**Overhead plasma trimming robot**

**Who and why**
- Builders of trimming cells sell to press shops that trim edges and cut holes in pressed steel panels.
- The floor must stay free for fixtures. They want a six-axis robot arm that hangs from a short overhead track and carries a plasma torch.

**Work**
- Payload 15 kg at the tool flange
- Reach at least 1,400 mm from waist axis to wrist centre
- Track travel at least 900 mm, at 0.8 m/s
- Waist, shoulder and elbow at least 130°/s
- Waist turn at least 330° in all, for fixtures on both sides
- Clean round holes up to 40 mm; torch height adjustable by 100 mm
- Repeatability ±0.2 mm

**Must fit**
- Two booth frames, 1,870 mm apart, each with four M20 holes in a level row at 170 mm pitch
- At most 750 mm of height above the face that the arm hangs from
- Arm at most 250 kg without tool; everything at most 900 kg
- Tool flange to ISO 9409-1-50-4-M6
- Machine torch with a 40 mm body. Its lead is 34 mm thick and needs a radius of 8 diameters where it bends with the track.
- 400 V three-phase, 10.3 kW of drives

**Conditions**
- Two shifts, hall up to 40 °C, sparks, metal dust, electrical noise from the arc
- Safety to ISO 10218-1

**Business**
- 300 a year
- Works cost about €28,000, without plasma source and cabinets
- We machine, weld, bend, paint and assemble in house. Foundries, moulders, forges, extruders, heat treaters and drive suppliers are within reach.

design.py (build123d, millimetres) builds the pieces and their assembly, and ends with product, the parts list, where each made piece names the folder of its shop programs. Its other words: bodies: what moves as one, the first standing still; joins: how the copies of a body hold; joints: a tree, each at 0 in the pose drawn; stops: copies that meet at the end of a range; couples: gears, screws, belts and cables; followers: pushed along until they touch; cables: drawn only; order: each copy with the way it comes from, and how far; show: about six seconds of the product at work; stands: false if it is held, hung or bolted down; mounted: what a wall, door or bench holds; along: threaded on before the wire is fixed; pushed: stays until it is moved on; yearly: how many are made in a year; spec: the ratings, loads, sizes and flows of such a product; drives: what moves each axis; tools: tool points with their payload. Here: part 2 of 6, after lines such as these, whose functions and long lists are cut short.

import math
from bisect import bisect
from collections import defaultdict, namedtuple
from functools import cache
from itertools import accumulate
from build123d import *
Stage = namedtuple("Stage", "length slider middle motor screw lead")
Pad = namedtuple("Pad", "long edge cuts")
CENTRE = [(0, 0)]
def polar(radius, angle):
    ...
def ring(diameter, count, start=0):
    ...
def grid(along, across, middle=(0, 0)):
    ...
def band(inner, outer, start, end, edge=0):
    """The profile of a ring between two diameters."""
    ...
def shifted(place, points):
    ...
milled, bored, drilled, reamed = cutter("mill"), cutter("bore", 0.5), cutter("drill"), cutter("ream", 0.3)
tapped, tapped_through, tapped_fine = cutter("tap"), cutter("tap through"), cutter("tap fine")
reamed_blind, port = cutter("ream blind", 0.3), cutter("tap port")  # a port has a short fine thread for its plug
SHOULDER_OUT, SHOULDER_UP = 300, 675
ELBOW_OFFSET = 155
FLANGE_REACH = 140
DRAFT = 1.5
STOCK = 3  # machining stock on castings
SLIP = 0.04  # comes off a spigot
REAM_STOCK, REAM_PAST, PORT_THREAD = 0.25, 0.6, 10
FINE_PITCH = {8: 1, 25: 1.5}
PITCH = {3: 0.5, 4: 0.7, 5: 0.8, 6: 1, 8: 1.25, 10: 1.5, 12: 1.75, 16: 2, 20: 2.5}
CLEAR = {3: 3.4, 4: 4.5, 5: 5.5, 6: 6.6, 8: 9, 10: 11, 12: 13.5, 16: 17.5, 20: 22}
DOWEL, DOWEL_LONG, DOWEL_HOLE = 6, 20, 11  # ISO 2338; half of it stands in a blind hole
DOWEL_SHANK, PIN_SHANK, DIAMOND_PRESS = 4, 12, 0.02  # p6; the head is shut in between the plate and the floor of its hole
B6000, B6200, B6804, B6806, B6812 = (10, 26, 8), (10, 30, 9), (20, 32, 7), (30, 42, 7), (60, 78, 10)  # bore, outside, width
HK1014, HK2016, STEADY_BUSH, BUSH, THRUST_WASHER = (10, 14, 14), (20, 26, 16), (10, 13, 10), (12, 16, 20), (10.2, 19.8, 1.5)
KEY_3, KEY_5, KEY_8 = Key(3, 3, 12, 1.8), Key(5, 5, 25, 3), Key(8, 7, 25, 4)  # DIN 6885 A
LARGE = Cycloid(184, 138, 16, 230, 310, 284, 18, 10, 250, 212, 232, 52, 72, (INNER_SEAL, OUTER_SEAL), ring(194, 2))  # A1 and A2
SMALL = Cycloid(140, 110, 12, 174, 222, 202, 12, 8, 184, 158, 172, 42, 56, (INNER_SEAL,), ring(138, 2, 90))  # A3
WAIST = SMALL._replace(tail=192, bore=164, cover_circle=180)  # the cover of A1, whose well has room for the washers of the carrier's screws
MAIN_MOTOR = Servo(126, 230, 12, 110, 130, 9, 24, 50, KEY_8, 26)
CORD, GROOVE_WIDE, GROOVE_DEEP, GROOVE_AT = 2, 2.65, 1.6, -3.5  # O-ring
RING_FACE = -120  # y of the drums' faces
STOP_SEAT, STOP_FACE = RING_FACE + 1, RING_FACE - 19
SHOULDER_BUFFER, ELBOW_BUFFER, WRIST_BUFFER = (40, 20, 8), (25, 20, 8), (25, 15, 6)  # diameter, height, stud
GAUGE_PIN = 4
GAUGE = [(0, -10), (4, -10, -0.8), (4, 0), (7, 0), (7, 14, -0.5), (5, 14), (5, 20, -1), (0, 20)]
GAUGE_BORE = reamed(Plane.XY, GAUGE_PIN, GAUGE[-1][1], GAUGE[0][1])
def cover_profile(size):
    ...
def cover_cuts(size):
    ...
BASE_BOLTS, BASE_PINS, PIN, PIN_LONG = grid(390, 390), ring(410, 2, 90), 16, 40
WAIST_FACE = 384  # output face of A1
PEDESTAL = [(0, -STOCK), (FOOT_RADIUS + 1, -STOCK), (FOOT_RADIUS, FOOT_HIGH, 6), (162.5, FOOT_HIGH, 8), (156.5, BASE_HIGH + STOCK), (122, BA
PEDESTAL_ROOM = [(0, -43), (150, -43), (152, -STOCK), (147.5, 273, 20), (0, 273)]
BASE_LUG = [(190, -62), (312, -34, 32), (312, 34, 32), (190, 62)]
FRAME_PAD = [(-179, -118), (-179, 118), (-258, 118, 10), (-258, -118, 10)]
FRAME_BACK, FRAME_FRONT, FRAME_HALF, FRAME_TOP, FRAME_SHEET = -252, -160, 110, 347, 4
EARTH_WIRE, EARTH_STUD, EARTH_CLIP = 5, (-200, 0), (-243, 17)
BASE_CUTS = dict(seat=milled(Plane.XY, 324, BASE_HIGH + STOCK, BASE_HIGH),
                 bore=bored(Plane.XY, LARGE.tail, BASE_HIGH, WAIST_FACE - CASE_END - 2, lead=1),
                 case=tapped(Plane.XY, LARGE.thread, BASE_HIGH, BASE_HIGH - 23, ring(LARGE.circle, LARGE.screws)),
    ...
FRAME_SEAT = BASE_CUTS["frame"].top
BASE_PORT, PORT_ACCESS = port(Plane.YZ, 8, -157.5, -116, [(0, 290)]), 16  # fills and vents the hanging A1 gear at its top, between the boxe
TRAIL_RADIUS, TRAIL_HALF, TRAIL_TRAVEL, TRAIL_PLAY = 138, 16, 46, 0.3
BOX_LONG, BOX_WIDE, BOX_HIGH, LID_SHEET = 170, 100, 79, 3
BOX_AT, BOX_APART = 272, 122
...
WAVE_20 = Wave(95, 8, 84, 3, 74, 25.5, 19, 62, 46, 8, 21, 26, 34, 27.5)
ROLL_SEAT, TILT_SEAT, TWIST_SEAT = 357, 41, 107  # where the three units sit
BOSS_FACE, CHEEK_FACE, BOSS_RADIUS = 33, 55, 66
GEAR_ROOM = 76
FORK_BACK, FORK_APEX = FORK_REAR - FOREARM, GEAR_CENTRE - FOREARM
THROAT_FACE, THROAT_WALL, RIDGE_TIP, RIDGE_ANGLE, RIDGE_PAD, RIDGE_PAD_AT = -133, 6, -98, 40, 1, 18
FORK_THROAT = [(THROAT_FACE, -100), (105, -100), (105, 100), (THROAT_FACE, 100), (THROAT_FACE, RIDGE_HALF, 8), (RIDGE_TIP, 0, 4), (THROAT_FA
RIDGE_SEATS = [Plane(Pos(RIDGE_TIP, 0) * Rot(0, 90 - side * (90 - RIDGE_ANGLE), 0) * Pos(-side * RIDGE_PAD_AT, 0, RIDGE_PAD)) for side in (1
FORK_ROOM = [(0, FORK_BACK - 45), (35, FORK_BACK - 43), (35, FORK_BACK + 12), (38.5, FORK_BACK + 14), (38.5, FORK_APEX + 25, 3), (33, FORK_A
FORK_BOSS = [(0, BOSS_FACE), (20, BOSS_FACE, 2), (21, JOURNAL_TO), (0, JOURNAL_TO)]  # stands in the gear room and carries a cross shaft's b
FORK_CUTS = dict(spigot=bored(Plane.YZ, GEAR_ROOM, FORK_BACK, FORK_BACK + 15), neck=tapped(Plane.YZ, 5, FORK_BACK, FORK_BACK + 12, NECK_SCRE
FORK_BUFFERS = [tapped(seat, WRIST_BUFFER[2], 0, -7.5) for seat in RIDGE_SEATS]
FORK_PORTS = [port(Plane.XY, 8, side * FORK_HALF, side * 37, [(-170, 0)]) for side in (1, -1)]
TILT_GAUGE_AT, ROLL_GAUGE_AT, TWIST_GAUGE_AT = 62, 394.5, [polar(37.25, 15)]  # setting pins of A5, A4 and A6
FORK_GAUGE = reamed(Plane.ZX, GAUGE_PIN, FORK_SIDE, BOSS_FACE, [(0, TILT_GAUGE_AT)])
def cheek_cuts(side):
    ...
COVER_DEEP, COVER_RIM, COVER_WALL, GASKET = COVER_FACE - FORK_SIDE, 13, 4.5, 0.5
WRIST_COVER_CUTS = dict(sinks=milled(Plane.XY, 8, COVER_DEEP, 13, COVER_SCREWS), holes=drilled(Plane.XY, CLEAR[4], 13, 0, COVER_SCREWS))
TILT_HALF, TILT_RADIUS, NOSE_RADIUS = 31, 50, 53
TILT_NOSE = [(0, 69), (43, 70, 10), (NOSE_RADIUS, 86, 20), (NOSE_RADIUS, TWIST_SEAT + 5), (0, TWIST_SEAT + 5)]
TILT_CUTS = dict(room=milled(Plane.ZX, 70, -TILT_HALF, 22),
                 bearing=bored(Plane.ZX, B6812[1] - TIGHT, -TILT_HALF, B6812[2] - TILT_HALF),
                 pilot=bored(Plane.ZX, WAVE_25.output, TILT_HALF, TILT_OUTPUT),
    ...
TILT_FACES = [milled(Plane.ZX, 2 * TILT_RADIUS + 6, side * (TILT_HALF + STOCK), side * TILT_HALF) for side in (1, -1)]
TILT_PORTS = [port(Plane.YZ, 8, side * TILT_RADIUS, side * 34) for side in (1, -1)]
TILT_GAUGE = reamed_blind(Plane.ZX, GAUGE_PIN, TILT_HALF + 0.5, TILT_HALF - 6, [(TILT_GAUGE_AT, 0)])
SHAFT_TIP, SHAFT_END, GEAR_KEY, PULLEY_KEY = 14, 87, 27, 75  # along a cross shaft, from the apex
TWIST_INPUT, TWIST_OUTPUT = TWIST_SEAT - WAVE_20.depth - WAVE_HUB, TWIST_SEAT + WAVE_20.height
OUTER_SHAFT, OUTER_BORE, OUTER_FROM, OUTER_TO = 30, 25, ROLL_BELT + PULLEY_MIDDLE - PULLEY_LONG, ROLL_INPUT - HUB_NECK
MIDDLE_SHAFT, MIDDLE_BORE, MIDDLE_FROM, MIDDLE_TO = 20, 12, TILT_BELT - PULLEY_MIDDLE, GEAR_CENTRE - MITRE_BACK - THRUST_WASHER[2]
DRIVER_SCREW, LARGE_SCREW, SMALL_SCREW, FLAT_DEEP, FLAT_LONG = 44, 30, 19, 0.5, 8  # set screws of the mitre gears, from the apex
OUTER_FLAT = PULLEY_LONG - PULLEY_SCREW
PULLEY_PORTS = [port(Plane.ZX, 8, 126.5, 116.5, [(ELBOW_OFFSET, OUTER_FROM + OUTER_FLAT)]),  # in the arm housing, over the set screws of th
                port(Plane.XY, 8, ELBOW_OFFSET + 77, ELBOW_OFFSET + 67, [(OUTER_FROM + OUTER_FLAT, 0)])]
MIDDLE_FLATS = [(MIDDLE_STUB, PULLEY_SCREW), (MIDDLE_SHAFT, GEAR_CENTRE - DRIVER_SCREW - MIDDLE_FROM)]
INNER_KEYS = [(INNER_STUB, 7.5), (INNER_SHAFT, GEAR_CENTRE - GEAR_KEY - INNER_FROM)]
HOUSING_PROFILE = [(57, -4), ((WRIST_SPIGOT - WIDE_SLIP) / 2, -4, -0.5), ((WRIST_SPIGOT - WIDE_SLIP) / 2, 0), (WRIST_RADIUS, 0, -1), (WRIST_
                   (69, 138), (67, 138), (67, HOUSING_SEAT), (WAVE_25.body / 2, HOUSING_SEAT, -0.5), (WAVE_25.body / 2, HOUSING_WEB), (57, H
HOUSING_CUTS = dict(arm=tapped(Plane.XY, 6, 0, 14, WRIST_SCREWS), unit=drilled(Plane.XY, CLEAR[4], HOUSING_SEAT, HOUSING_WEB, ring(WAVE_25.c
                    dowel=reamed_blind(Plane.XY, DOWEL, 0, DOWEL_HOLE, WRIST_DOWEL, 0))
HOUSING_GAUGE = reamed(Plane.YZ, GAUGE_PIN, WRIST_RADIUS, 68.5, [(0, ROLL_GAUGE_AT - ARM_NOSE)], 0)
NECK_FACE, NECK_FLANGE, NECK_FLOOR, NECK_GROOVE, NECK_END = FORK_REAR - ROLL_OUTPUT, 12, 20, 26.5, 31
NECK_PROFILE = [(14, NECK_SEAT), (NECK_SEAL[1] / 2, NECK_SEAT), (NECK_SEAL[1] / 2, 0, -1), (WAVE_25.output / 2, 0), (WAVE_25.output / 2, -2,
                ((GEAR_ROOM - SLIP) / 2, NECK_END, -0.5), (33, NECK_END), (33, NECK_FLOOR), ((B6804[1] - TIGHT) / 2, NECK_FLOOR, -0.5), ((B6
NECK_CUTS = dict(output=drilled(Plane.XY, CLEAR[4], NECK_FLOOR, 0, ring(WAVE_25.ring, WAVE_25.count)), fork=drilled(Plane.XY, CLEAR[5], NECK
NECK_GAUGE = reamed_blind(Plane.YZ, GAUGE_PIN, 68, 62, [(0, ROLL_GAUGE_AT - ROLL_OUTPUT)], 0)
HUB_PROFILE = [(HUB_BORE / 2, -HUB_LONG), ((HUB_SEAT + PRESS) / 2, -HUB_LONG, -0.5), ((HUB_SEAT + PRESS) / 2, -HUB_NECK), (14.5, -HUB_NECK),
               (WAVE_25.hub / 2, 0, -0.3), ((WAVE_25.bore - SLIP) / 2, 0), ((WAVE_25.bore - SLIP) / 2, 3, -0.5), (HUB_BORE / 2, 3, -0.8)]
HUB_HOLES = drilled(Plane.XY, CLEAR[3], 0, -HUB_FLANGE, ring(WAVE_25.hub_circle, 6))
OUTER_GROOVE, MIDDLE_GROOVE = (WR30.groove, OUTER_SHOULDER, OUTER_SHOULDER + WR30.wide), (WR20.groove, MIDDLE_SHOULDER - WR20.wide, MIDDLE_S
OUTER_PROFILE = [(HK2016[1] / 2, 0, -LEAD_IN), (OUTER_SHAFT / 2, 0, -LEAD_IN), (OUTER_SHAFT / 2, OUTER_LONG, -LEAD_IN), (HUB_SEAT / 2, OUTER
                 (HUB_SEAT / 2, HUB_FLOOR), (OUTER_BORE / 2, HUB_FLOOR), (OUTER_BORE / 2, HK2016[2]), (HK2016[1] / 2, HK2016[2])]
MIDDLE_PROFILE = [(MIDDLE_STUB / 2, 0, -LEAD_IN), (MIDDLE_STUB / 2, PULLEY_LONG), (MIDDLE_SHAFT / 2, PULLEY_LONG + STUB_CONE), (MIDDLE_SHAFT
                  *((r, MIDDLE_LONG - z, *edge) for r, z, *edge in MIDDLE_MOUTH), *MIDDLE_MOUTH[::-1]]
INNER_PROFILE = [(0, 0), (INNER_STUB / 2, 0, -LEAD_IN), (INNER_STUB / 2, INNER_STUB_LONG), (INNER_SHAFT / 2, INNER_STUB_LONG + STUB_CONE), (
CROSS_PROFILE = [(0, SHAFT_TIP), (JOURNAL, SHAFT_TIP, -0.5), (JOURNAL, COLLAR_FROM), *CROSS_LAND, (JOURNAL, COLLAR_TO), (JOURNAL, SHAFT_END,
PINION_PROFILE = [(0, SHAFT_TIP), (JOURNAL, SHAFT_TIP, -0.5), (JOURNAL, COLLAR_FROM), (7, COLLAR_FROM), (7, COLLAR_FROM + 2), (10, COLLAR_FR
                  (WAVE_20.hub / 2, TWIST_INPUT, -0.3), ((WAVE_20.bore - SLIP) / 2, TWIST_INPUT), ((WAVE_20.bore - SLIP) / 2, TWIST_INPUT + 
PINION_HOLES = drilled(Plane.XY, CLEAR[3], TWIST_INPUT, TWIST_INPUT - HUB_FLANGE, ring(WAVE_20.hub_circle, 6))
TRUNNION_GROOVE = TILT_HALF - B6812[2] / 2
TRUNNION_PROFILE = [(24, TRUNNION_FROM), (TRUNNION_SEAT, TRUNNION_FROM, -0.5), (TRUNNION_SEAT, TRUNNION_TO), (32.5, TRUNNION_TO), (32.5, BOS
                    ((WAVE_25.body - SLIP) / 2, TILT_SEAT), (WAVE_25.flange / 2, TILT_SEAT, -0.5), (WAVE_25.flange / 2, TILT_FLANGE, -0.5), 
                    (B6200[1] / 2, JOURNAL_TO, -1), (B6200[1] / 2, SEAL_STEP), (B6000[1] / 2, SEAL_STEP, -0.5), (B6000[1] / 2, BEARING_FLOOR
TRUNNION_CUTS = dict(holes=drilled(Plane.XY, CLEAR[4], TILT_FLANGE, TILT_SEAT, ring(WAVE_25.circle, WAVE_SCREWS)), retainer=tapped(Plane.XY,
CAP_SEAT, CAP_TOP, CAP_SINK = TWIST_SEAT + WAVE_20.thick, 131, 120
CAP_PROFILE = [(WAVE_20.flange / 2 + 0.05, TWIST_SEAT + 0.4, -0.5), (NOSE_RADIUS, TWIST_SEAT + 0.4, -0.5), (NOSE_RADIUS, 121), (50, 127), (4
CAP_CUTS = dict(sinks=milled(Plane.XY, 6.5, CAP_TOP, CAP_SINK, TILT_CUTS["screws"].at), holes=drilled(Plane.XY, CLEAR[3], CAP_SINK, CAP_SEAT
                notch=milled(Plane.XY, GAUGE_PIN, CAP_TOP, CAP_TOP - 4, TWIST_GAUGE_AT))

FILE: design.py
# Tool flange to ISO 9409-1-50-4-M6: rim 63 h8, recess 31.5 H7, pin hole 6 H7.
ISO_RIM, ISO_RECESS, ISO_SCREWS, ISO_PIN, FLANGE_SINK = 63, 31.5, ring(50, 4, 45), ring(50, 1, 180), 132
FLANGE_PROFILE = [(0, TWIST_OUTPUT), (WAVE_20.output / 2, TWIST_OUTPUT), (WAVE_20.output / 2, TWIST_OUTPUT - 2, -0.4), (37, TWIST_OUTPUT - 2, -0.5), (37, FLANGE_SINK + 1, -0.5), ((ISO_RIM - SLIP) / 2, FLANGE_SINK + 1),
                  ((ISO_RIM - SLIP) / 2, FLANGE_REACH, -0.5), (ISO_RECESS / 2, FLANGE_REACH, -0.5), (ISO_RECESS / 2, FLANGE_REACH - 6), (0, FLANGE_REACH - 6)]
FLANGE_CUTS = dict(sinks=milled(Plane.XY, 8, FLANGE_REACH, FLANGE_SINK, ring(WAVE_20.ring, WAVE_20.count, 22.5)), holes=drilled(Plane.XY, CLEAR[4], FLANGE_SINK, TWIST_OUTPUT, ring(WAVE_20.ring, WAVE_20.count, 22.5)),
                   tool=tapped_through(Plane.XY, 6, FLANGE_REACH, TWIST_OUTPUT, ISO_SCREWS), pin=reamed(Plane.XY, 6, FLANGE_REACH, TWIST_OUTPUT, ISO_PIN),
                   notch=milled(Plane.XY, GAUGE_PIN, FLANGE_SINK + 1, CAP_TOP - 4, TWIST_GAUGE_AT))
CENTRING_PROFILE = band(20, ISO_RECESS - SLIP, 0, 9.8, 0.6)

# ======================================================================================== cutting head: origin on the tool flange, x forward, z along the torch
WEDGE_ANGLE, WEDGE_FACE, WEDGE_HALF, WEDGE_PLATE, WEDGE_STEP = 45, 39, 40, 14, 4
WEDGE_TOP = Plane.XY.rotated((0, WEDGE_ANGLE, 0))
WEDGE_OUTLINE = [(WEDGE_FACE, -WEDGE_FACE, -3), (WEDGE_FACE, 180), (33, 180), (13, 127, 60), (-57, 57, 3)]
WEDGE_FLANK = [(60, -40), (60, 200), (-80, 200), (-80, 100)]
WEDGE_SCREWS, WEDGE_DOWELS, WEDGE_SEAT = grid(50, 34, (0, 137)), [(-25, 137), (25, 137)], 27  # the head comes off here as a unit
WEDGE_CUTS = dict(recess=bored(WEDGE_TOP, ISO_RECESS, 0, 4), holes=drilled(WEDGE_TOP, CLEAR[6], 0, WEDGE_PLATE, ISO_SCREWS), pin=reamed(WEDGE_TOP, 6, 0, WEDGE_PLATE, ISO_PIN),
                  room=milled(WEDGE_TOP, 63, 88, WEDGE_PLATE), seats=milled(Plane.YZ, 13, -3, WEDGE_SEAT, WEDGE_SCREWS),
                  plate=drilled(Plane.YZ, CLEAR[6], WEDGE_FACE, WEDGE_SEAT, WEDGE_SCREWS), dowels=reamed_blind(Plane.YZ, DOWEL, WEDGE_FACE, WEDGE_FACE - DOWEL_HOLE, WEDGE_DOWELS))
ADAPTER_FACE, ADAPTER_OUTLINE = 57, [(*p, 4) for p in grid(88, 144, (0, 122))]
LIFT = Stage(250, 110, 15, 40, 150, 2)
CROSS = Stage(128, 58, 0, 34, 100, 8)  # a lead of 2 locks itself; with 8 the motors stay on to hold the slides
STAGE_WIDE, STAGE_HIGH, STAGE_WALL, STAGE_AXIS, STAGE_TOP, STAGE_SINK = 88, 52, 10, 31, 60, 4.5
SLIDER_WIDE, SLIDER_FROM, ROD = 78, 12, 12
STAGE_SCREWS, STAGE_RODS, SCREW_AXIS = grid(32, 32), [(-28, STAGE_AXIS), (28, STAGE_AXIS)], [(0, STAGE_AXIS)]
NEMA_17, NEMA_PILOT, NEMA_SCREWS, NUT_SCREWS = 42.3, 22, grid(31, 31), ring(16, 4)
STEPPER_PLATE, STEPPER_SHEET, STEPPER_SCREWS = 72, 3, grid(56, 28)
LIFT_AT, CROSS_AT = 145, 250
SHROUD_SHEET, SHROUD_HIGH, SHROUD_END, SHROUD_LAP, SHROUD_WAY = 1.5, 55, -LIFT.length / 2 - 48, STAGE_WALL - LIFT.length / 2, 10  # folded cover of the height slide's motor
SHROUD_GROMMET = (SHROUD_END + 14, STAGE_AXIS)
SHROUD_THREADS = [tapped(Plane.XZ, 3, side * STAGE_WIDE / 2, side * (STAGE_WIDE / 2 - 8), [(SHROUD_LAP - STAGE_WALL / 2, z) for z in (9, STAGE_HIGH - 9)]) for side in (1, -1)]
ADAPTER_CUTS = dict(wedge=tapped_through(Plane.YZ, 6, ADAPTER_FACE, WEDGE_FACE, WEDGE_SCREWS), dowel=reamed(Plane.YZ, DOWEL, ADAPTER_FACE, WEDGE_FACE, WEDGE_DOWELS[:1]),
                    diamond_pin=reamed(Plane.YZ, DOWEL_SHANK, ADAPTER_FACE, WEDGE_FACE, WEDGE_DOWELS[1:]),
                    slide=tapped_through(Plane.YZ, 5, ADAPTER_FACE, WEDGE_FACE, [(y, LIFT_AT + x) for x, y in STAGE_SCREWS]))
ANGLE_BACK, ANGLE_LEG, ANGLE_TOP, ANGLE_UNDER, ANGLE_HALF = ADAPTER_FACE + STAGE_TOP, 133, 70, 88, 50
ANGLE_OUTLINE = [(ANGLE_BACK, ANGLE_TOP), (315, ANGLE_TOP), (315, ANGLE_UNDER), (ANGLE_LEG, ANGLE_UNDER), (ANGLE_LEG, 233), (ANGLE_BACK, 233)]
HOOD_AT, HOOD_SCREWS, HOOD_GLANDS, HOOD_HIGH = 243, grid(112, 62), [(-12, 0), (18, 0)], 215
ANGLE_EARTH, TABLE_EARTH = (150, 38), (196, 0)
ANGLE_CUTS = dict(slider=drilled(Plane.YZ, CLEAR[5], ANGLE_BACK, ANGLE_LEG, [(y, LIFT_AT + LIFT.middle + x) for x, y in STAGE_SCREWS]),
                  top=tapped_through(Plane.XY, 5, ANGLE_TOP, ANGLE_UNDER, [(CROSS_AT + x, y) for x, y in STAGE_SCREWS] + [(HOOD_AT + x, y) for x, y in HOOD_SCREWS] + [ANGLE_EARTH]))
TABLE_FROM = ANGLE_UNDER + 2 * STAGE_TOP
TABLE_TO, TABLE_OUTLINE = TABLE_FROM + STAGE_WALL, [(*p, 4) for p in grid(146, 68, (253, 0))]
SENSOR_AT, SENSOR_SCREWS, TONGUE_SCREWS, TONGUE_HALF = 292, [(306, -18), (306, 18)], [(298, 272), (314, 272)], 10
TABLE_CUTS = dict(sinks=milled(Plane.XY, 10, TABLE_TO, TABLE_FROM + STAGE_SINK, ANGLE_CUTS["top"].at[:4]), holes=drilled(Plane.XY, CLEAR[5], TABLE_TO, TABLE_FROM, ANGLE_CUTS["top"].at[:4]),
                  sensor=tapped_through(Plane.XY, 5, TABLE_TO, TABLE_FROM, SENSOR_SCREWS + [TABLE_EARTH]))
TORCH_AT, TORCH, TORCH_FROM, TORCH_NOZZLE, TORCH_TIP = 405, 40, 140, 326, 345
CLAMP_FROM, CLAMP_TO, CLAMP_SCREWS, CLAMP_SLIT, CLAMP_EAR = 298, 320, [(334, 309), (350, 309)], 7, 12
CLAMP_PINCH = [(36, (CLAMP_FROM + CLAMP_TO) / 2)]
CLAMP_OUTLINE = [(TORCH_AT + x, *rest) for x, *rest in ((-80, -TONGUE_HALF, 2), (-28, -TONGUE_HALF, 6), (-19, -25, 14), (25, -25, 24), (25, 16, 14), (CLAMP_EAR, 26, 6), (CLAMP_EAR, 44, 2),
                                                         (-CLAMP_EAR, 44, 2), (-CLAMP_EAR, 28, 6), (-28, TONGUE_HALF, 6), (-80, TONGUE_HALF, 2))]
CLAMP_CUTS = dict(bore=bored(Plane.XY, TORCH, CLAMP_TO, CLAMP_FROM, [(TORCH_AT, 0)]), arm=tapped_through(Plane.XZ, 5, TONGUE_HALF, -TONGUE_HALF, CLAMP_SCREWS),
                  hole=drilled(Plane.YZ, CLEAR[5], TORCH_AT + CLAMP_EAR, TORCH_AT + CLAMP_SLIT / 2, CLAMP_PINCH), pinch=tapped_through(Plane.YZ, 5, TORCH_AT - CLAMP_EAR, TORCH_AT - CLAMP_SLIT / 2, CLAMP_PINCH))
TORCH_ARM, TORCH_ARM_SHEET = [(286, 262, 4), (328, 262, 4), (336, 296, 8), (361, 298, 4), (361, 324, 4), (326, 324, 8), (286, 283, 8)], 6


def stage_cuts(size):
    end, inner, motor = size.length / 2, size.length / 2 - STAGE_WALL, [(y, STAGE_AXIS + z) for y, z in NEMA_SCREWS]
    return dict(sinks=milled(Plane.XY, 10, STAGE_WALL, STAGE_SINK, STAGE_SCREWS), holes=drilled(Plane.XY, CLEAR[5], 0, STAGE_SINK, STAGE_SCREWS),
                locks=tapped_through(Plane.XY, 4, STAGE_HIGH, STAGE_AXIS + 4, [(end - STAGE_WALL / 2, y) for y, z in STAGE_RODS]),
                pilot=milled(Plane.YZ, 24, -end, -inner, SCREW_AXIS), motor=drilled(Plane.YZ, CLEAR[6], -end, -inner, motor),
                plate=tapped_through(Plane.YZ, 4, -end, -inner, [(y, STAGE_AXIS + z) for y, z in STEPPER_SCREWS]), near_rods=reamed(Plane.YZ, ROD, -end, -inner, STAGE_RODS),
                far_rods=reamed(Plane.YZ, ROD, end, inner, STAGE_RODS))


def stage_pocket(size):
    """The height slide is a closed tray; the cross slides are open at their sides."""
    inner = size.length - 2 * STAGE_WALL
    return [(*p, 7.5) for p in grid(inner, STAGE_WIDE - 4)] if size == LIFT else grid(inner, STAGE_WIDE + 30)


def slider_cuts(size):
    end = size.slider / 2
    return dict(top=tapped(Plane.XY, 5, STAGE_TOP, STAGE_TOP - 14, STAGE_SCREWS), bushes=reamed(Plane.YZ, BUSH[1], -end, end, STAGE_RODS), screw=drilled(Plane.YZ, 10.4, -end, min(end, 20), SCREW_AXIS),
                tail=drilled(Plane.YZ, 10.4, end, 15, SCREW_AXIS), nut=tapped(Plane.YZ, 3, -end, 8.5 - end, [(y, STAGE_AXIS + z) for y, z in NUT_SCREWS]))


def slider_outline(size):
    return [(*p, 5) for p in grid(size.slider, SLIDER_WIDE)]


# ======================================================================================== track: origin on the mounting face, z up, y along the beam
# The beam's end plates bolt to the booth's steelwork, whose posts and shims are left out
CARRIAGE_THICK, CARRIAGE_FRONT, CARRIAGE_BACK, CARRIAGE_HALF = 24, -275, 425, 290
CARRIAGE_OUTLINE = [(-CARRIAGE_HALF, CARRIAGE_FRONT, 12), (CARRIAGE_HALF, CARRIAGE_FRONT, 12), (CARRIAGE_HALF, CARRIAGE_BACK, 12), (-CARRIAGE_HALF, CARRIAGE_BACK, 12)]
BLOCKS, BLOCK_SCREWS, BLOCK_HIGH = grid(360, 380), grid(82, 62), 48  # size 35 flanged blocks
RAIL_SEAT = CARRIAGE_THICK + BLOCK_HIGH
BEAM_WIDE, BEAM_HIGH, BEAM_WALL, BEAM_LONG, BEAM_CORNER = 600, 200, 12, 1830, 24  # with its end plates 10 shorter than the gap between the frames
PAD_WIDE, PAD_THICK, PAD_LIP, PAD_SHOULDER = 60, 22, 13, 4  # seats of rails and rack, each with a reference edge, milled after welding
END_PLATE, END_SHEET, END_BOLTS = [(*p, 10) for p in grid(640, 340, (0, 125))], 15, [(x, 260) for x in (-255, -85, 85, 255)]
END_VENT, END_VENT_AT = 60, [(0, PAD_THICK + BEAM_HIGH / 2)]
BEAM_EARTH = tapped_through(Plane.YZ, 8, -BEAM_WIDE / 2, BEAM_WALL - BEAM_WIDE / 2, [(-850, PAD_THICK + BEAM_HIGH / 2)])  # on the side away from the chain
RAIL_LONG, RAIL_AT, RAIL_HIGH, RAIL_HALF, RAIL_SINK = 1600, -75, 29, 17, 17
RAIL_SCREWS, RACK_SCREWS = [(0, 80 * k - 760) for k in range(20)], [(-15, 125 * k - 500) for k in range(9)]
RACK_MODULE, RACK_TEETH, RACK_AT, RACK_BACK, PINION_TEETH = 3, 124, 275, -26, 20
TRACK_DRIVE, TRACK_PILOT, TRACK_SCREWS = (60, 350), 90, ring(130, 4, 45)
RACK_LINE = TRACK_DRIVE[0] - RACK_MODULE * PINION_TEETH / 2
PINION_FROM, PINION_HUB, PINION_LONG, PINION_SCREW, BACKLASH = 28, 16, 42, 8, 0.2
TRACK_PINION = [(MAIN_MOTOR.shaft / 2, 0, -0.5), (23, 0, -1), (23, PINION_HUB), (RACK_MODULE * (PINION_TEETH + 2) / 2, PINION_HUB), (RACK_MODULE * (PINION_TEETH + 2) / 2, PINION_LONG), (MAIN_MOTOR.shaft / 2, PINION_LONG, -0.5)]
PINION_LOCK = tapped_through(Plane.ZX, 8, 23, MAIN_MOTOR.shaft / 2 - 1, [(PINION_SCREW, 0)])
ABSORBER, ABSORBER_LONG, ABSORBER_STROKE, ABSORBER_BUTTON, ABSORBER_OUT = 25, 105, 25, 7, 25  # two take the carriage's 136 J and the drive's push
BUMPER, BUMPER_SCREWS, BUMPER_AXIS = (60, 28, 44), [(-21, 0), (21, 0)], 22
BUMPERS = [Pos(x, y) * Rot(0, 0, turned) for y, turned in ((CARRIAGE_FRONT + 20, 0), (CARRIAGE_BACK - 20, 180)) for x in (-256, 256)]
BUMPER_CUTS = dict(sinks=milled(Plane.XY, 14, BUMPER[2], 34, BUMPER_SCREWS), holes=drilled(Plane.XY, CLEAR[8], 34, 0, BUMPER_SCREWS),
                   absorber=tapped_fine(Plane.XZ, ABSORBER, BUMPER[1] / 2, -BUMPER[1] / 2, [(0, BUMPER_AXIS)]))
RANGE_TRACK = (-600, 450)
HOSE_FOOT, HOSE_LEG, HOSE_DROP, HOSE_SHEET, HOSE_SPAN = 255, 375, 85, 4, (-272, -142)
HOSE_BOLTS = [(272, -220), (272, -165)]
HOSE_WAY, LEAD_WAY = 25, 40
HOSE_WAYS = [(-250, -32, HOSE_WAY), (-238, -62, HOSE_WAY), (-185, -52, LEAD_WAY)]  # y, z, diameter
CARRIAGE_HOLDER = Pos(-250, -250) * Rot(0, 0, 135)
# The dress pack's way
PACK_RUN = [("carriage", None), ("carriage", (-290, 91, -88)), ("carriage", (-303, 172, -113)), ("carriage", (-308, 250, -194)), ("column", (-273, 272, -300)), ("column", (-204, 198, -441)),
            ("column", None), ("column", (-112, 190, -602)), ("column", (-88, 249, -648)), ("link arm", (-82, 526, -692)), ("link arm", (-26, 587, -802)),
            ("link arm", (36, 519, -905)), ("arm", (45, 269, -924)), ("arm", (10, 194, -972)),
            ("arm", None), ("arm", (-66, 196, -1134)), ("arm", (-126, 248, -1175)), ("arm", (-260, 346, -1154)), ("arm", (-427, 336, -1100)), ("height slide", (-622, 134, -1061)),
            ("height slide", (-700, 62, -1085))]
PACK_LINES = dict(switch=(10.2, -14.5), steppers=(-10.2, -14.5), torch=(0, 10.6))  # places in the pack's section
PACK_TWIST = {15: -15, 16: -35, 17: -45, 18: -25, 19: 25, 20: 65}  # degrees, by the station
PACK_TIES, TIE = (3, 16, 18, 19, 20), 3
TROUGH_FROM, TROUGH_TO, TROUGH_UNDER, TROUGH_HIGH, TROUGH_SHEET = 370, 650, -150, 55, 3
BEAM_TOP, HANGER_OUT, HANGER_UNDER, HANGER_TOP = RAIL_SEAT + PAD_THICK + BEAM_HIGH, 730, 570, 650
HANGER = [(160, BEAM_TOP), (270, BEAM_TOP), (270, HANGER_UNDER, 30), (TROUGH_TO + 5, HANGER_UNDER, 30), (TROUGH_TO + 5, TROUGH_UNDER), (HANGER_OUT, TROUGH_UNDER), (HANGER_OUT, HANGER_TOP, 60), (190, HANGER_TOP, 60)]
HANGER_SHEET, HANGERS = 12, (-380, 880)
BEARER, BEARER_WALL, BEARER_CORNER, BEARER_END = 50, 3, 6, HANGER_OUT + 8  # a square tube under the trough at each hanger
CHAIN_AT, CHAIN_BEND, CHAIN_END, CHAIN_SCREWS = 505, 300, (250, 50, 64), grid(224, 28)  # cable chain in the trough; its radius is 8.8 diameters of the torch lead
CHAIN_LINES = dict(carriage_earth=(8, -89), track_signal=(8, -76), track_power=(10, -62), signal=(12, -46), base_earth=(EARTH_WIRE, -32), power=(24, -12),
                   torch=(CONDUIT, 22), steppers=(20, 54), switch=(20, 79))  # diameter, and place across the chain
DRIVER_AT, DRIVER_WIDE, DRIVER_RISER, DRIVER_SHEET = 225, 120, 340, 8  # carries the chain's moving end
DRIVER_TOP, DRIVER_BOLTS = TROUGH_UNDER + TROUGH_SHEET + 2 * CHAIN_BEND, [(272, DRIVER_AT - 35), (272, DRIVER_AT + 35)]
CHAIN_ENDS = {"beam": Pos(CHAIN_AT, DRIVER_AT + sum(RANGE_TRACK) / 2, TROUGH_UNDER + TROUGH_SHEET), "carriage": Pos(CHAIN_AT, DRIVER_AT, DRIVER_TOP)}
CARRIAGE_EARTH, TRACK_GAUGE, TRACK_PIN, BLOCK_SINK = (272, 120), (42, 270), 8, 11
BLOCK_HOLES = [(x + u, y + v) for x, y in BLOCKS for u, v in BLOCK_SCREWS]
CARRIAGE_CUTS = dict(seats=milled(Plane.XY, 18, 0, BLOCK_SINK, BLOCK_HOLES), blocks=drilled(Plane.XY, CLEAR[10], BLOCK_SINK, CARRIAGE_THICK, BLOCK_HOLES),
                     drive=milled(Plane.XY, TRACK_PILOT + 1, 0, CARRIAGE_THICK, [TRACK_DRIVE]),  # the motor slides to set the backlash
                     base=tapped_through(Plane.XY, 20, 0, CARRIAGE_THICK, BASE_BOLTS), pin=reamed(Plane.XY, PIN, 0, CARRIAGE_THICK, BASE_PINS[:1]),
                     diamond_pin=reamed(Plane.XY, PIN_SHANK, 0, CARRIAGE_THICK, BASE_PINS[1:]),
                     gauge=reamed(Plane.XY, TRACK_PIN, 0, CARRIAGE_THICK, [TRACK_GAUGE]), holder=tapped(Plane.XY, 6, 0, 12, shifted(CARRIAGE_HOLDER, HOLDER_SCREWS)),
                     fittings=tapped_through(Plane.XY, 8, 0, CARRIAGE_THICK, shifted(Pos(TRACK_DRIVE), TRACK_SCREWS) + HOSE_BOLTS + DRIVER_BOLTS + [CARRIAGE_EARTH]
                                             + [p for place in BUMPERS for p in shifted(place, BUMPER_SCREWS)]))
RAILS = sorted({x for x, y in BLOCKS})
RAIL_PAD = Pad(RAIL_LONG, -RAIL_HALF, [tapped(Plane.XY, 8, 0, 16, RAIL_SCREWS)])
RACK_PAD = Pad(1190, RACK_BACK, [tapped(Plane.XY, 8, 0, 16, RACK_SCREWS), reamed(Plane.XY, TRACK_PIN, 0, PAD_THICK, [(TRACK_GAUGE[0] - RACK_LINE, TRACK_GAUGE[1] - RACK_AT)])])
BRACKET_OUTLINE = [(-47, -47, 8), (20, -47, 18), (70, -8, 12), (70, 47, 8), (-47, 47, 8)]  # elbow conduit bracket
BRACKET_HOLES = shifted(BRACKET_MOUTH.inverse(), BRACKET_LUGS)
BRACKET_HOLDER = Pos(46, 0) * Rot(0, 0, 90)
BOXES = [Plane((FRAME_BACK, y, BOX_AT), (0, 0, 1), (-1, 0, 0)) for y in (-BOX_APART / 2, BOX_APART / 2)]  # motor box, signal box
BOARD_POSTS = [(BOARD_AT + x, y) for x, y in BOARD_HOLES]
BOARD_SOCKETS = [(34, 10 * k - 25) for k in range(6)]  # one for each resolver
BOARD_HOST = (-44, 0)


def box_cuts(inlet):
    """The motor box has an earth stud in its floor, the signal box the posts of the board."""
    axis, (thread, posts) = [(0, inlet.up)], (5, [BOX_EARTH]) if inlet == MOTOR_INLET else (3, BOARD_POSTS)
    return dict(lid=tapped(Plane.XY, 4, BOX_HIGH, BOX_HIGH - 10, LID_SCREWS), gland=milled(Plane.XY, GLAND + 0.4, 0, BOX_FLOOR + 1, [GLAND_AT]),
                holes=drilled(Plane.XY, CLEAR[4], 0, BOX_FLOOR, BOX_SCREWS), posts=tapped_through(Plane.XY, thread, 0, BOX_FLOOR, posts),
                seat=milled(Plane.YZ, inlet.thread + 14, -BOX_LONG / 2, INLET_SEAT, axis), socket=milled(Plane.YZ, inlet.thread + 0.4, INLET_SEAT, BOX_WALL + 1 - BOX_LONG / 2, axis))


# ======================================================================================== sketching and cutting
def corners(points):
    """The outline with each chamfer written out as two corners."""
    out = []
    for before, p, after in zip(points[-1:] + points, points, points[1:] + points[:1]):
        if len(p) > 2 and p[2] < 0:
            out += [tuple(p[i] - p[2] * (q[i] - p[i]) / math.dist(p[:2], q[:2]) for i in (0, 1)) for q in (before, after)]
        else:
            out.append(p)
    return out


def outline(points, plane=Plane.XY):
    with BuildSketch(plane) as sketch:
        Polygon(*[p[:2] for p in corners(points)], align=None)
        for u, v, radius in (p for p in corners(points) if len(p) > 2):
            fillet(sketch.vertices().sort_by_distance((u, v, 0))[0], radius)
    return sketch.sketch


def turn(profile, plane=Plane.XY, at=(0, 0), mode=Mode.ADD):
    """Revolves a profile of (radius, height) about the normal of a plane."""
    place = plane.location * Pos(*at)
    revolve(place * outline(profile, Plane.XZ), Axis(place.position, plane.z_dir), mode=mode)


def block(xs, ys, zs, mode=Mode.ADD):
    with Locations(tuple(min(span) for span in (xs, ys, zs))):
        Box(*(abs(b - a) for a, b in (xs, ys, zs)), align=Align.MIN, mode=mode)


def rods(plane, at, d, start, end, mode=Mode.ADD):
    with Locations(*[plane.location * Pos(u, v, (start + end) / 2) for u, v in at]):
        Cylinder(d / 2, abs(end - start), mode=mode)


def arc_slot(wide, half):
    """A round-ended band on the circle of the trailing stop."""
    with BuildSketch() as slot:
        SlotArc(Edge.make_three_point_arc(*(polar(TRAIL_RADIUS, a) for a in (-half, 0, half))), wide)
    return slot.sketch


def tap_drill(thread):
    return round(thread - PITCH[thread] + 0.01, 1)

def machine(*cuts):
    """Sinks holes, bores and seats. A blind thread or reamed hole ends in its drill's hole."""
    for cut in cuts:
        r, deep, way = cut.d / 2, abs(cut.bottom - cut.top), math.copysign(1, cut.bottom - cut.top)
        wall = [(r + cut.lead, 0), (r, cut.lead), (r, deep)] if cut.lead else [(r, 0), (r, deep)]
        floor = [(0, deep)]
        if cut.kind in ("tap", "ream blind"):
            core, end = (tap_drill(cut.d) / 2, deep + 2 * PITCH[cut.d]) if cut.kind == "tap" else (r - REAM_STOCK / 2, deep + REAM_PAST)
            floor = [(core, deep), (core, end), (0, end + 0.6 * core)]
        elif cut.kind == "tap port" and deep > PORT_THREAD:
            core = r - FINE_PITCH[cut.d] / 2
            wall = [(r, 0), (r, PORT_THREAD), (core, PORT_THREAD), (core, deep)]
        with BuildPart(mode=Mode.PRIVATE) as tool:
            turn([(radius, cut.top + way * z) for radius, z in [(0, 0), *wall, *floor]])
        with Locations(*[cut.plane.location * Pos(*p) for p in cut.at]):
            add(tool.part, mode=Mode.SUBTRACT)


def keyseat(key, shaft, middle):
    """The pocket for a key in a shaft along z; it opens toward +x."""
    with BuildSketch(Plane((shaft / 2 - key.sunk, 0, middle), (0, 0, 1), (1, 0, 0))) as pocket:
        SlotOverall(key.long, key.wide)
    extrude(pocket.sketch, key.high, mode=Mode.SUBTRACT)


def keyway_top(key, bore):
    return bore / 2 - key.sunk + key.high + 0.2


def keyway(key, bore, start, end):
    block((0, keyway_top(key, bore)), (-key.wide / 2, key.wide / 2), (start, end), Mode.SUBTRACT)


def section(x, y0, y1, z0, z1, n, mid, slope):
    """The outline across x: y0 to y1 wide at the parting mid, z0 to z1 high; n says how full it is above and below, slope is its draft."""
    y, half, edges = (y0 + y1) / 2, (y1 - y0) / 2, []
    for high, power in zip((z1 - mid, z0 - mid), n):
        lean = min(slope * abs(high), 0.6 * half)
        turns = [k * math.pi / 400 for k in range(401)]
        rise = [abs(math.sin(t)) ** (2 / power) if 0 < k < 400 else 0 for k, t in enumerate(turns)]
        fine = [(x, y + (half - lean * r) * math.copysign(abs(math.cos(t)) ** (2 / power), math.cos(t)), mid + high * r) for t, r in zip(turns, rise)]
        run = [0, *accumulate(math.dist(a, b) for a, b in zip(fine, fine[1:]))]
        spots = [(bisect(run, s := run[-1] * k / 12) - 1, s) for k in range(1, 12)]
        inner = [Vector(fine[i]) + (Vector(fine[i + 1]) - Vector(fine[i])) * ((s - run[i]) / (run[i + 1] - run[i])) for i, s in spots]
        ways = [Vector(0, -lean, way * high).normalized() * (run[-1] / 12) for way in (1, -1)]
        edges.append(Edge.make_spline([Vector(fine[0]), *inner, Vector(fine[-1])], ways, parameters=list(range(13)), scale=False))
    return Wire(edges)


def even(rows):
    """Rows at even steps, on curves that pass through the given ones and never overshoot them: a loft through uneven sections bulges."""
    flat = [(*r[:5], *(r[5] if isinstance(r[5], tuple) else (r[5], r[5])), r[6]) for r in rows]
    steps = [math.hypot(b[0] - a[0], max(abs(v - u) for u, v in zip(a[1:5], b[1:5]))) for a, b in zip(flat, flat[1:])]
    rates = [[(v - u) / h for u, v in zip(a, b)] for a, b, h in zip(flat, flat[1:], steps)]
    slopes = [rates[0], *([2 * p * q / (p + q) if p * q > 0 else 0 for p, q in zip(a, b)] for a, b in zip(rates, rates[1:])), rates[-1]]
    out, count = [], min(max(round(sum(steps) / 15), 20), 40)
    for i in range(count):
        s, k = i * sum(steps) / (count - 1), 0
        while k < len(steps) - 1 and s > steps[k]:
            s, k = s - steps[k], k + 1
        t, h = s / steps[k], steps[k]
        r = [(1 + 2 * t) * (1 - t) ** 2 * a + t * (1 - t) ** 2 * h * p + t * t * (3 - 2 * t) * b + t * t * (t - 1) * h * q for a, b, p, q in zip(flat[k], flat[k + 1], slopes[k], slopes[k + 1])]
        out.append((*r[:5], (r[5], r[6]), r[7]))
    return out


def lofted(rows, plane=Plane.XY):
    """A smooth solid along x through rows (x, y0, y1, z0, z1, n, mid)."""
    return Solid.make_loft([plane * section(*row, math.tan(math.radians(DRAFT))) for row in even(rows)])


def drafted(sketch, near, far, edge=0):
    """A prism that tapers both ways from its parting, with its outer edges rounded."""
    normal = sketch.faces()[0].normal_at()
    with BuildPart() as prism:
        extrude(sketch, near, taper=DRAFT)
        extrude(-sketch.faces()[0], far, taper=DRAFT)
        if edge:
            ends = prism.faces().sort_by(Axis((0, 0, 0), normal))
            fillet(ends[0].edges() + ends[-1].edges(), edge)
    return prism.part


def gable(plane, ridge, way):
    """Drafts an end face both ways from the parting; u of the plane is the pull, and the face looks along v."""
    fall = 300 * math.tan(math.radians(DRAFT))
    extrude(outline([(0, ridge), (300, ridge - way * fall), (300, ridge + way * 50), (-300, ridge + way * 50), (-300, ridge - way * fall)], plane), 300, both=True, mode=Mode.SUBTRACT)


def lug(face):
    """A boss on a drum's rim, from the parting to a face on either side of it."""
    way, root = math.copysign(1, face), LUG / 2 + abs(face) * math.tan(math.radians(DRAFT))
    return [(0, face), (LUG / 2, face, 2), (root, 0), (root - 1, -way * 12, 8), (0, -way * 12)]


def stop_lug(plane, size, angle, section):
    """Stands on a drum's face behind a buffer."""
    root = plane.offset(RING_FACE + 10).location * Rot(0, 0, angle) * Pos(size.circle / 2, 0) * Rot(180, 0, 0)
    extrude(root * outline([(*p, 5) for p in grid(*section)]), RING_FACE + 10 - STOP_FACE, taper=DRAFT)


# ======================================================================================== castings: the form with its stock, less its cores, then machined
@cache
def base_form():
    with BuildPart() as form:
        turn(PEDESTAL)
        for x, y in BASE_BOLTS:
            extrude(Rot(0, 0, math.degrees(math.atan2(y, x))) * outline(BASE_LUG, Plane.XY.offset(-STOCK)), FRAME_SEAT + STOCK, taper=2)
        extrude(outline(FRAME_PAD, Plane.XY.offset(-STOCK)), FRAME_SEAT + 2 * STOCK, taper=2)
    return form.part


@cache
def base_core():
    with BuildPart() as core:
        turn(PEDESTAL_ROOM)
    return core.part


def make_base():
    with BuildPart() as base:
        add(base_form())
        add(base_core(), mode=Mode.SUBTRACT)
        split(bisect_by=Plane.XY, keep=Keep.TOP)  # mounting face
        extrude(outline(FRAME_PAD, Plane.XY.offset(FRAME_SEAT)), STOCK, mode=Mode.SUBTRACT)
        machine(*BASE_CUTS.values(), BASE_PORT)
    return base.part


@cache
def box_form():
    with BuildPart() as form:
        extrude(outline(BOX_OUTLINE, Plane((0, 0, BOX_HIGH + BOX_STOCK), (1, 0, 0), (0, 0, -1))), BOX_HIGH + 2 * BOX_STOCK, taper=DRAFT)
    return form.part


@cache
def box_core():
    with BuildPart() as core:
        extrude(outline(BOX_ROOM, Plane.XY.offset(BOX_FLOOR)), BOX_HIGH + BOX_STOCK - BOX_FLOOR)
        fillet(core.edges().group_by(Axis.Z)[0], 1.5)
        extrude(outline([(*p, 4) for p in grid(BOX_LONG - BOX_WALL, BOX_WIDE - BOX_WALL)], Plane.XY.offset(BOX_HIGH + BOX_STOCK)), 25, taper=DRAFT)  # core print
    return core.part


def connector_box(inlet):
    with BuildPart() as box:
        add(box_form())
        add(box_core(), mode=Mode.SUBTRACT)
        block((-BOX_LONG, BOX_LONG), (-BOX_WIDE, BOX_WIDE), (0, BOX_HIGH), Mode.INTERSECT)
        machine(*box_cuts(inlet).values())
    return box.part


def make_connector_box():
    return connector_box(MOTOR_INLET)


def make_signal_box():
    return connector_box(SIGNAL_INLET)


def duct():
    """Leads the harness out toward the link arm."""
    with BuildPart() as hood:
        extrude(outline(DUCT, Plane.XZ.offset(-DUCT_ROOT)), DUCT_ROOT - DUCT_FACE, taper=DRAFT)
        split(bisect_by=DUCT_MOUTH, keep=Keep.BOTTOM)
    return hood.part


@cache
def column_form():
    with BuildPart() as collar:  # round the A1 motor
        rods(Plane.XY, CENTRE, 2 * COLLAR_RADIUS, WELL_FLOOR, SHOULDER_UP)
        add(drafted(outline(COLLAR, Plane.XZ), COLLAR_RADIUS + 5, COLLAR_RADIUS + 5), mode=Mode.INTERSECT)
    with BuildPart() as form:
        turn(TURNTABLE)
        add(collar.part)
        extrude(outline(COLLAR_RIB, Plane.XZ.offset(RIB_ROOT)), RIB_FACE - RIB_ROOT, taper=DRAFT)
        add(drafted(outline(UPRIGHT, Plane.XZ), UPRIGHT_NEAR, UPRIGHT_FAR, 7))
        turn(SHOULDER_DRUM, SHOULDER)
        extrude(outline(PANEL, Plane.XZ.offset(UPRIGHT_NEAR - 2)), 2 - PANEL_FACE - UPRIGHT_NEAR, taper=15)
        add(duct())
        add(drafted(outline(TABLE_EAR, Plane.XZ), EAR_HALF, EAR_HALF))
        for place in SHOULDER_GAUGES:
            turn(lug(LUG_FACE - 2), SHOULDER, place)
        for angle in SHOULDER_LUGS:
            stop_lug(SHOULDER, LARGE, angle, SHOULDER_LUG)
    return form.part


@cache
def column_cores():
    with BuildPart() as rooms:
        extrude(outline(UPRIGHT_ROOM, Plane.XZ.offset(10 - UPRIGHT_FAR)), UPRIGHT_NEAR + UPRIGHT_FAR - 20)
        extrude(outline(PANEL_ROOM, Plane.XZ), -PANEL_FACE - 11)
        rods(SHOULDER, CENTRE, 346, PANEL_FACE, UPRIGHT_FAR, Mode.SUBTRACT)
        extrude(outline(DUCT_ROOM, Plane.XZ.offset(100)), 123)
        extrude(outline(DUCT_THROAT, Plane.XZ.offset(70)), 85)
        rods(Plane.XY, CENTRE, 2 * COLLAR_RADIUS - 2, WAIST_FACE, SHOULDER_UP, Mode.SUBTRACT)
    with BuildPart() as mouth:
        rods(DUCT_MOUTH, CENTRE, CONDUIT_WAY, -30, 5)
        add(duct(), mode=Mode.INTERSECT)
    with BuildPart() as cores:
        turn(TABLE_ROOM)
        rods(Plane.XY, TABLE_GAUGES, LUG, TABLE_GAUGE_BOSS, TABLE_RIM, Mode.SUBTRACT)
        for shape, face in ((TABLE_LUG, TABLE_LUG_FACE), (TABLE_PAD, CRUSH_SEAT - STOCK)):
            extrude(outline(shape, Plane.XY.offset(face)), WELL_LEDGE - face, mode=Mode.SUBTRACT)
        rods(Plane.XY, COLUMN_CUTS["clips"].at, 16, CLIP_SEAT - STOCK, WELL_LEDGE, Mode.SUBTRACT)
        add(rooms.part)
        add(mouth.part)
        turn([(0, 30), (WINDOW / 2, 30), (WINDOW / 2, UPRIGHT_FAR), (WINDOW / 2 - 2, 90), (0, 90)], Plane.ZX, UPRIGHT_WINDOW[::-1])
        turn(WELL)
        rods(Plane.YZ, [(0, WELL_WAY)], WINDOW, 90, 140)
        turn([(0, -135), (EYE / 2 - 1, -135), (EYE / 2 + 3, 0), (EYE / 2 - 1, 135), (0, 135)], Plane.XZ, COLLAR_EYE)  # lifting eyes
        turn(SHOULDER_BOWL, SHOULDER)
    return cores.part


def make_rotating_column():
    with BuildPart() as column:
        add(column_form())
        add(column_cores(), mode=Mode.SUBTRACT)
        split(bisect_by=Plane.XY.offset(TABLE_EDGE), keep=Keep.TOP)
        for place in CRUSH_TUBES:
            extrude(place * outline(CRUSH_POCKET, Plane.XY.offset(TABLE_LUG_FACE)), CRUSH_HIGH, mode=Mode.SUBTRACT)
        machine(*COLUMN_CUTS.values())
    return column.part


@cache
def link_form():
    with BuildPart() as form:
        add(lofted(LINK_ROWS))
        for x, radius, face, size in LINK_HUBS:
            turn([(0, -STOCK), (radius - 3, -STOCK), (radius, LINK_PARTING), (radius - 2, HUB_FACE + 1.6, radius - face - 3), (0, HUB_FACE + 1.6)], at=(x, 0))
        for place in LINK_GAUGES:
            turn(LINK_EAR, at=place)
    return form.part


@cache
def link_core():
    with BuildPart() as core:
        add(lofted(LINK_ROOM))
        rods(Plane.XY, LINK_GUIDES, 20, GUIDE_BOSS, GUIDE_SEAT + 5, Mode.SUBTRACT)
        rods(Plane.XY, LINK_EARTH, 16, 15, LINK_EARTH_SEAT + 2, Mode.SUBTRACT)
        for x, radius, face, size in LINK_HUBS:  # the hollows over the screw rings
            turn([(0, HUB_FACE + 2.5), (face + 2, HUB_FACE + 2.5, 3), (face, 135), (0, 135)], at=(x, 0))
        extrude(outline(LINK_MOUTH, Plane.YZ.offset(70)), 70)
        extrude(outline(LINK_WINDOW, Plane.XY.offset(HUB_FACE + 6)), 80, taper=DRAFT)
        rods(Plane.XY, LINK_BUFFERS, 32, 10, 48, Mode.SUBTRACT)
    return core.part


def make_link_arm():
    with BuildPart() as link:
        add(link_form())
        add(link_core(), mode=Mode.SUBTRACT)
        split(bisect_by=Plane.XY, keep=Keep.TOP)
        machine(*LINK_CUTS.values())
    return link.part


@cache
def arm_form():
    with BuildPart() as nose:
        rods(BARREL, CENTRE, NOSE_FLANGE, NOSE_BACK - 5, ARM_NOSE + 5)
        gable(Plane.YX, ARM_NOSE + 4, 1)
        gable(Plane.YX, NOSE_BACK - 4, -1)
    with BuildPart() as form:
        add(lofted(ARM_ROWS, ARM_SIDE))
        gable(Plane.YX, ARM_REAR - 5.5, -1)
        for side in (ARM_SIDE, ARM_SIDE.rotated((180, 0, 0))):  # room for the two side screws of the wrist
            extrude(outline(NOSE_POCKET, side.offset(NOSE_POCKET_FLOOR)), 20, taper=-12, mode=Mode.SUBTRACT)
        add(nose.part)
        turn(ELBOW_DRUM, ELBOW)
        turn(lug(LUG_FACE - 2), ELBOW, ELBOW_GAUGE[0])
        stop_lug(ELBOW, SMALL, sum(ELBOW_STOPS) / 2, ELBOW_LUG)
        for place in BRACKET_LUGS:
            turn(lug(BRACKET_FACE + 2), ELBOW, place)
        add(drafted(outline([(*p, 2) for p in grid(20, 22, (ARM_GAUGE[0][0], ARM_GAUGE_SEAT - 8))], Plane.XZ), 10, 10))
    return form.part


@cache
def arm_cores():
    with BuildPart() as cores:
        add(lofted(ARM_ROOM, ARM_SIDE))
        gable(Plane.YX, ARM_REAR - 5.5, -1)
        gable(Plane.YX, ARM_NOSE + 4, 1)
        add(drafted(outline([(*p, 5) for p in grid(60, 80, (ARM_REAR - 20, 10))], ARM_SIDE), 85, 85))  # core prints
        add(drafted(outline([(*p, 5) for p in grid(60, 56, (ARM_NOSE + 20, 0))], ARM_SIDE), 28, 28))
        for side in (1, -1):  # ribs behind the screw pockets
            block((160, NOSE_BACK), (side * 51.5, side * 80), (ELBOW_OFFSET - 13, ELBOW_OFFSET + 13), Mode.SUBTRACT)
        rods(ELBOW, CENTRE, 253, -130, 130, Mode.SUBTRACT)
        rods(BARREL, PLATE_SCREWS, 22, ARM_REAR - 5, BULKHEAD, Mode.SUBTRACT)  # the bosses run on to the bulkhead, which feeds them
        rods(BARREL, PLATE_DOWELS, 18, ARM_REAR - 5, BULKHEAD, Mode.SUBTRACT)
        rods(Plane.XY, ARM_GAUGE, 20, ARM_GAUGE_SEAT - 22, ARM_GAUGE_SEAT, Mode.SUBTRACT)
        rods(BARREL, CENTRE, 300, BULKHEAD - 2, BULKHEAD + 14, Mode.SUBTRACT)
        for y, z, d in BULKHEAD_WAYS:
            rods(BARREL, [(y, z)], d, BULKHEAD - 5, BULKHEAD + 17)
        turn(ELBOW_BOWL, ELBOW)
    return cores.part


def make_arm_housing():
    with BuildPart() as arm:
        add(arm_form())
        add(arm_cores(), mode=Mode.SUBTRACT)
        extrude(outline(REAR_FACE, BARREL.offset(ARM_REAR)), -10, mode=Mode.SUBTRACT)
        split(bisect_by=BARREL.offset(ARM_NOSE), keep=Keep.BOTTOM)
        turn(band(NOSE_GROOVE, 170, NOSE_BACK - NOSE_GROOVE_WIDE, NOSE_BACK), BARREL, mode=Mode.SUBTRACT)
        machine(*ARM_CUTS.values(), *PULLEY_PORTS)
    return arm.part


def fork_outline(half, back, corner, plane):
    """The fork from the side; v runs along the forearm from the wrist centre."""
    with BuildSketch(plane) as side:
        with BuildLine():
            Polyline((-half, 0), (-half, back), (half, back), (half, 0))
            ThreePointArc((half, 0), (0, half), (-half, 0))
        make_face()
        fillet(side.vertices().group_by(Axis.Y)[0], corner)
    return side.sketch


@cache
def fork_form():
    return drafted(fork_outline(FORK_HALF, FORK_BACK - 4, 8, Plane.ZX), FORK_SIDE + 2, FORK_SIDE + 2)


@cache
def fork_cores():
    with BuildSketch(Plane.XZ) as wall:
        offset(outline(FORK_THROAT), THROAT_WALL)
    with BuildPart() as room:
        turn(FORK_ROOM, Plane.YZ)
        extrude(wall.sketch, CHEEK_FACE, both=True, mode=Mode.SUBTRACT)
    with BuildPart() as cores:
        add(drafted(outline(FORK_THROAT, Plane.XZ), CHEEK_FACE, CHEEK_FACE))
        for side in (1, -1):
            turn([(0, side * BOSS_FACE), (BOSS_RADIUS, side * BOSS_FACE, 3), (BOSS_RADIUS, side * FORK_SIDE), (0, side * FORK_SIDE)], Plane.ZX, mode=Mode.SUBTRACT)
            turn([(0, 0), (42, 0), (42, side * (TILT_SEAT + STOCK)), (55, side * (TILT_SEAT + STOCK), 3), (53.5, side * 95), (0, side * 95)], Plane.ZX)
        for seat in RIDGE_SEATS:
            rods(seat, CENTRE, WRIST_BUFFER[0] + 2, -THROAT_WALL, 0, Mode.SUBTRACT)
        add(room.part)
        for side in (1, -1):
            turn([(r, side * y, *edge) for r, y, *edge in FORK_BOSS], Plane.ZX, (0, FORK_APEX), Mode.SUBTRACT)
    return cores.part


def make_fork():
    with BuildPart() as fork:
        add(fork_form())
        add(fork_cores(), mode=Mode.SUBTRACT)
        block((FORK_BACK, 80), (-FORK_SIDE, FORK_SIDE), (-80, 80), Mode.INTERSECT)
        machine(*FORK_CUTS.values(), *cheek_cuts(1).values(), *cheek_cuts(-1).values(), *FORK_PORTS, *FORK_BUFFERS, FORK_GAUGE)
    return fork.part


def cover_outline(inset, level):
    return fork_outline(FORK_HALF - 1.5 - inset, FORK_BACK + inset, 14 - inset / 2, Plane.XY.offset(level))


@cache
def wrist_cover_form():
    with BuildPart() as form:
        extrude(cover_outline(0, -2), COVER_DEEP + 2, taper=DRAFT)
        fillet(form.faces().sort_by(Axis.Z)[-1].edges(), 10)
    return form.part


@cache
def wrist_cover_core():
    return drafted(cover_outline(COVER_RIM, -2), COVER_DEEP + 2 - COVER_WALL, 20, 4)


def make_wrist_cover():
    with BuildPart() as cover:
        add(wrist_cover_form())
        add(wrist_cover_core(), mode=Mode.SUBTRACT)
        split(bisect_by=Plane.XY, keep=Keep.TOP)
        machine(*WRIST_COVER_CUTS.values())
    return cover.part


@cache
def tilt_form():
    with BuildSketch(Plane.XZ) as side:
        with BuildLine():
            Polyline(polar(TILT_RADIUS, 10), (36, 84), (-36, 84), polar(TILT_RADIUS, 170))
            ThreePointArc(polar(TILT_RADIUS, 170), (0, -TILT_RADIUS), polar(TILT_RADIUS, 10))
        make_face()
    with BuildPart() as form:
        add(drafted(side.sketch, TILT_HALF + 0.5, TILT_HALF + 0.5, 4))
        turn(TILT_NOSE)
        gable(Plane.YZ, TWIST_SEAT + 4, 1)
        turn([(0, -TILT_HALF - 3), (43, -TILT_HALF - 3), (45, 0), (43, TILT_HALF + 3), (0, TILT_HALF + 3)], Plane.ZX)
    return form.part


def make_tilting_housing():
    with BuildPart() as housing:
        add(tilt_form())
        split(bisect_by=Plane.XY.offset(TWIST_SEAT), keep=Keep.BOTTOM)
        machine(*TILT_FACES, *TILT_CUTS.values(), *TILT_PORTS, TILT_GAUGE)
    return housing.part


# ======================================================================================== turned pieces
def make_large_gear_cover():
    return gear_cover(LARGE)


def make_small_gear_cover():
    return gear_cover(SMALL)


def make_waist_gear_cover():
    return gear_cover(WAIST)


def gear_cover(size):
    with BuildPart() as cover:
        turn(cover_profile(size))
        turn(band(size.bore - 2 * GROOVE_DEEP, size.tail, GROOVE_AT - GROOVE_WIDE / 2, GROOVE_AT + GROOVE_WIDE / 2), mode=Mode.SUBTRACT)
        machine(*cover_cuts(size).values())
    return cover.part


def make_gauge_cartridge():
    with BuildPart() as cartridge:
        turn(GAUGE)
        machine(GAUGE_BORE)
    return cartridge.part


def make_wrist_housing():
    with BuildPart() as housing:
        turn(HOUSING_PROFILE)
        machine(*HOUSING_CUTS.values(), HOUSING_GAUGE)
    return housing.part


def make_fork_neck():
    with BuildPart() as neck:
        turn(NECK_PROFILE)
        turn(band(GEAR_ROOM - 2 * GROOVE_DEEP, GEAR_ROOM, NECK_GROOVE - GROOVE_WIDE / 2, NECK_GROOVE + GROOVE_WIDE / 2), mode=Mode.SUBTRACT)
        machine(*NECK_CUTS.values(), NECK_GAUGE)
    return neck.part


def make_shaft_hub():
    with BuildPart() as hub:
        turn(HUB_PROFILE)
        machine(HUB_HOLES)
    return hub.part

def make_cross_shaft():
    with BuildPart() as shaft:
        turn(CROSS_PROFILE)
        for middle in (GEAR_KEY, PULLEY_KEY):
            keyseat(KEY_3, B6000[0], middle)
    return shaft.part


def make_pinion_shaft():
    with BuildPart() as shaft:
        turn(PINION_PROFILE)
        keyseat(KEY_3, B6000[0], GEAR_KEY)
        machine(PINION_HOLES)
    return shaft.part


def make_trunnion():
    with BuildPart() as trunnion:
        turn(TRUNNION_PROFILE)
        turn(band(B6812[0] - 2 * GROOVE_DEEP, B6812[0], TRUNNION_GROOVE - GROOVE_WIDE / 2, TRUNNION_GROOVE + GROOVE_WIDE / 2), mode=Mode.SUBTRACT)
        machine(*TRUNNION_CUTS.values())
    return trunnion.part


def make_nose_cap():
    with BuildPart() as cap:
        turn(CAP_PROFILE)
        machine(*CAP_CUTS.values())
    return cap.part


def make_tool_flange():
    with BuildPart() as flange:
        turn(FLANGE_PROFILE)
        machine(*FLANGE_CUTS.values())
    return flange.part


def make_centring_ring():
    with BuildPart() as centring:
        turn(CENTRING_PROFILE)
    return centring.part


def half_gap(radius, module, teeth, backlash):
    """Half the angle of the gap between two 20 degree involute teeth at a radius."""
    pitch, pressure = module * teeth / 2, math.radians(20)
    there = math.acos(min(pitch * math.cos(pressure) / radius, 1))
    return math.pi / (2 * teeth) + backlash / (2 * pitch) + math.tan(there) - there - math.tan(pressure) + pressure


def make_track_pinion():
    pitch = RACK_MODULE * PINION_TEETH / 2
    radii = [pitch - 1.25 * RACK_MODULE, pitch * math.cos(math.radians(20)), *(pitch + k * RACK_MODULE for k in (-0.35, 0, 0.6, 1.25))]
    left, right = ([polar(r, side * math.degrees(half_gap(r, RACK_MODULE, PINION_TEETH, BACKLASH))) for r in radii] for side in (1, -1))
    with BuildSketch() as gap:
        with BuildLine():
            Polyline(left[1], left[0], right[0], right[1])
            Spline(*right[1:])
            Line(right[-1], left[-1])
            Spline(*left[1:])
        make_face()
    with BuildPart() as pinion:
        turn(TRACK_PINION)
        with BuildSketch(Plane.XY.offset(PINION_HUB)):
            with PolarLocations(0, PINION_TEETH, 180 / PINION_TEETH):
                add(gap.sketch)
        extrude(amount=PINION_LONG - PINION_HUB, mode=Mode.SUBTRACT)
        keyway(KEY_8, MAIN_MOTOR.shaft, 0, PINION_LONG)
        machine(PINION_LOCK)
    return pinion.part


# ======================================================================================== nested shafts of the wrist
def flats(shaft, z):
    """Two flats at right angles under a pair of set screws."""
    along = (z - FLAT_LONG / 2, z + FLAT_LONG / 2)
    block((shaft / 2 - FLAT_DEEP, shaft), (-shaft, shaft), along, Mode.SUBTRACT)
    block((-shaft, shaft), (shaft / 2 - FLAT_DEEP, shaft), along, Mode.SUBTRACT)


def ring_groove(shaft, floor, start, end):
    turn(band(floor, shaft + 1, start, end), mode=Mode.SUBTRACT)


def make_outer_shaft():
    with BuildPart() as shaft:
        turn(OUTER_PROFILE)
        ring_groove(OUTER_SHAFT, *OUTER_GROOVE)
        flats(OUTER_SHAFT, OUTER_FLAT)
    return shaft.part


def make_middle_shaft():
    with BuildPart() as shaft:
        turn(MIDDLE_PROFILE)
        ring_groove(MIDDLE_SHAFT, *MIDDLE_GROOVE)
        for seat in MIDDLE_FLATS:
            flats(*seat)
    return shaft.part


def make_inner_shaft():
    with BuildPart() as shaft:
        turn(INNER_PROFILE)
        for seat in INNER_KEYS:
            keyseat(KEY_3, *seat)
    return shaft.part
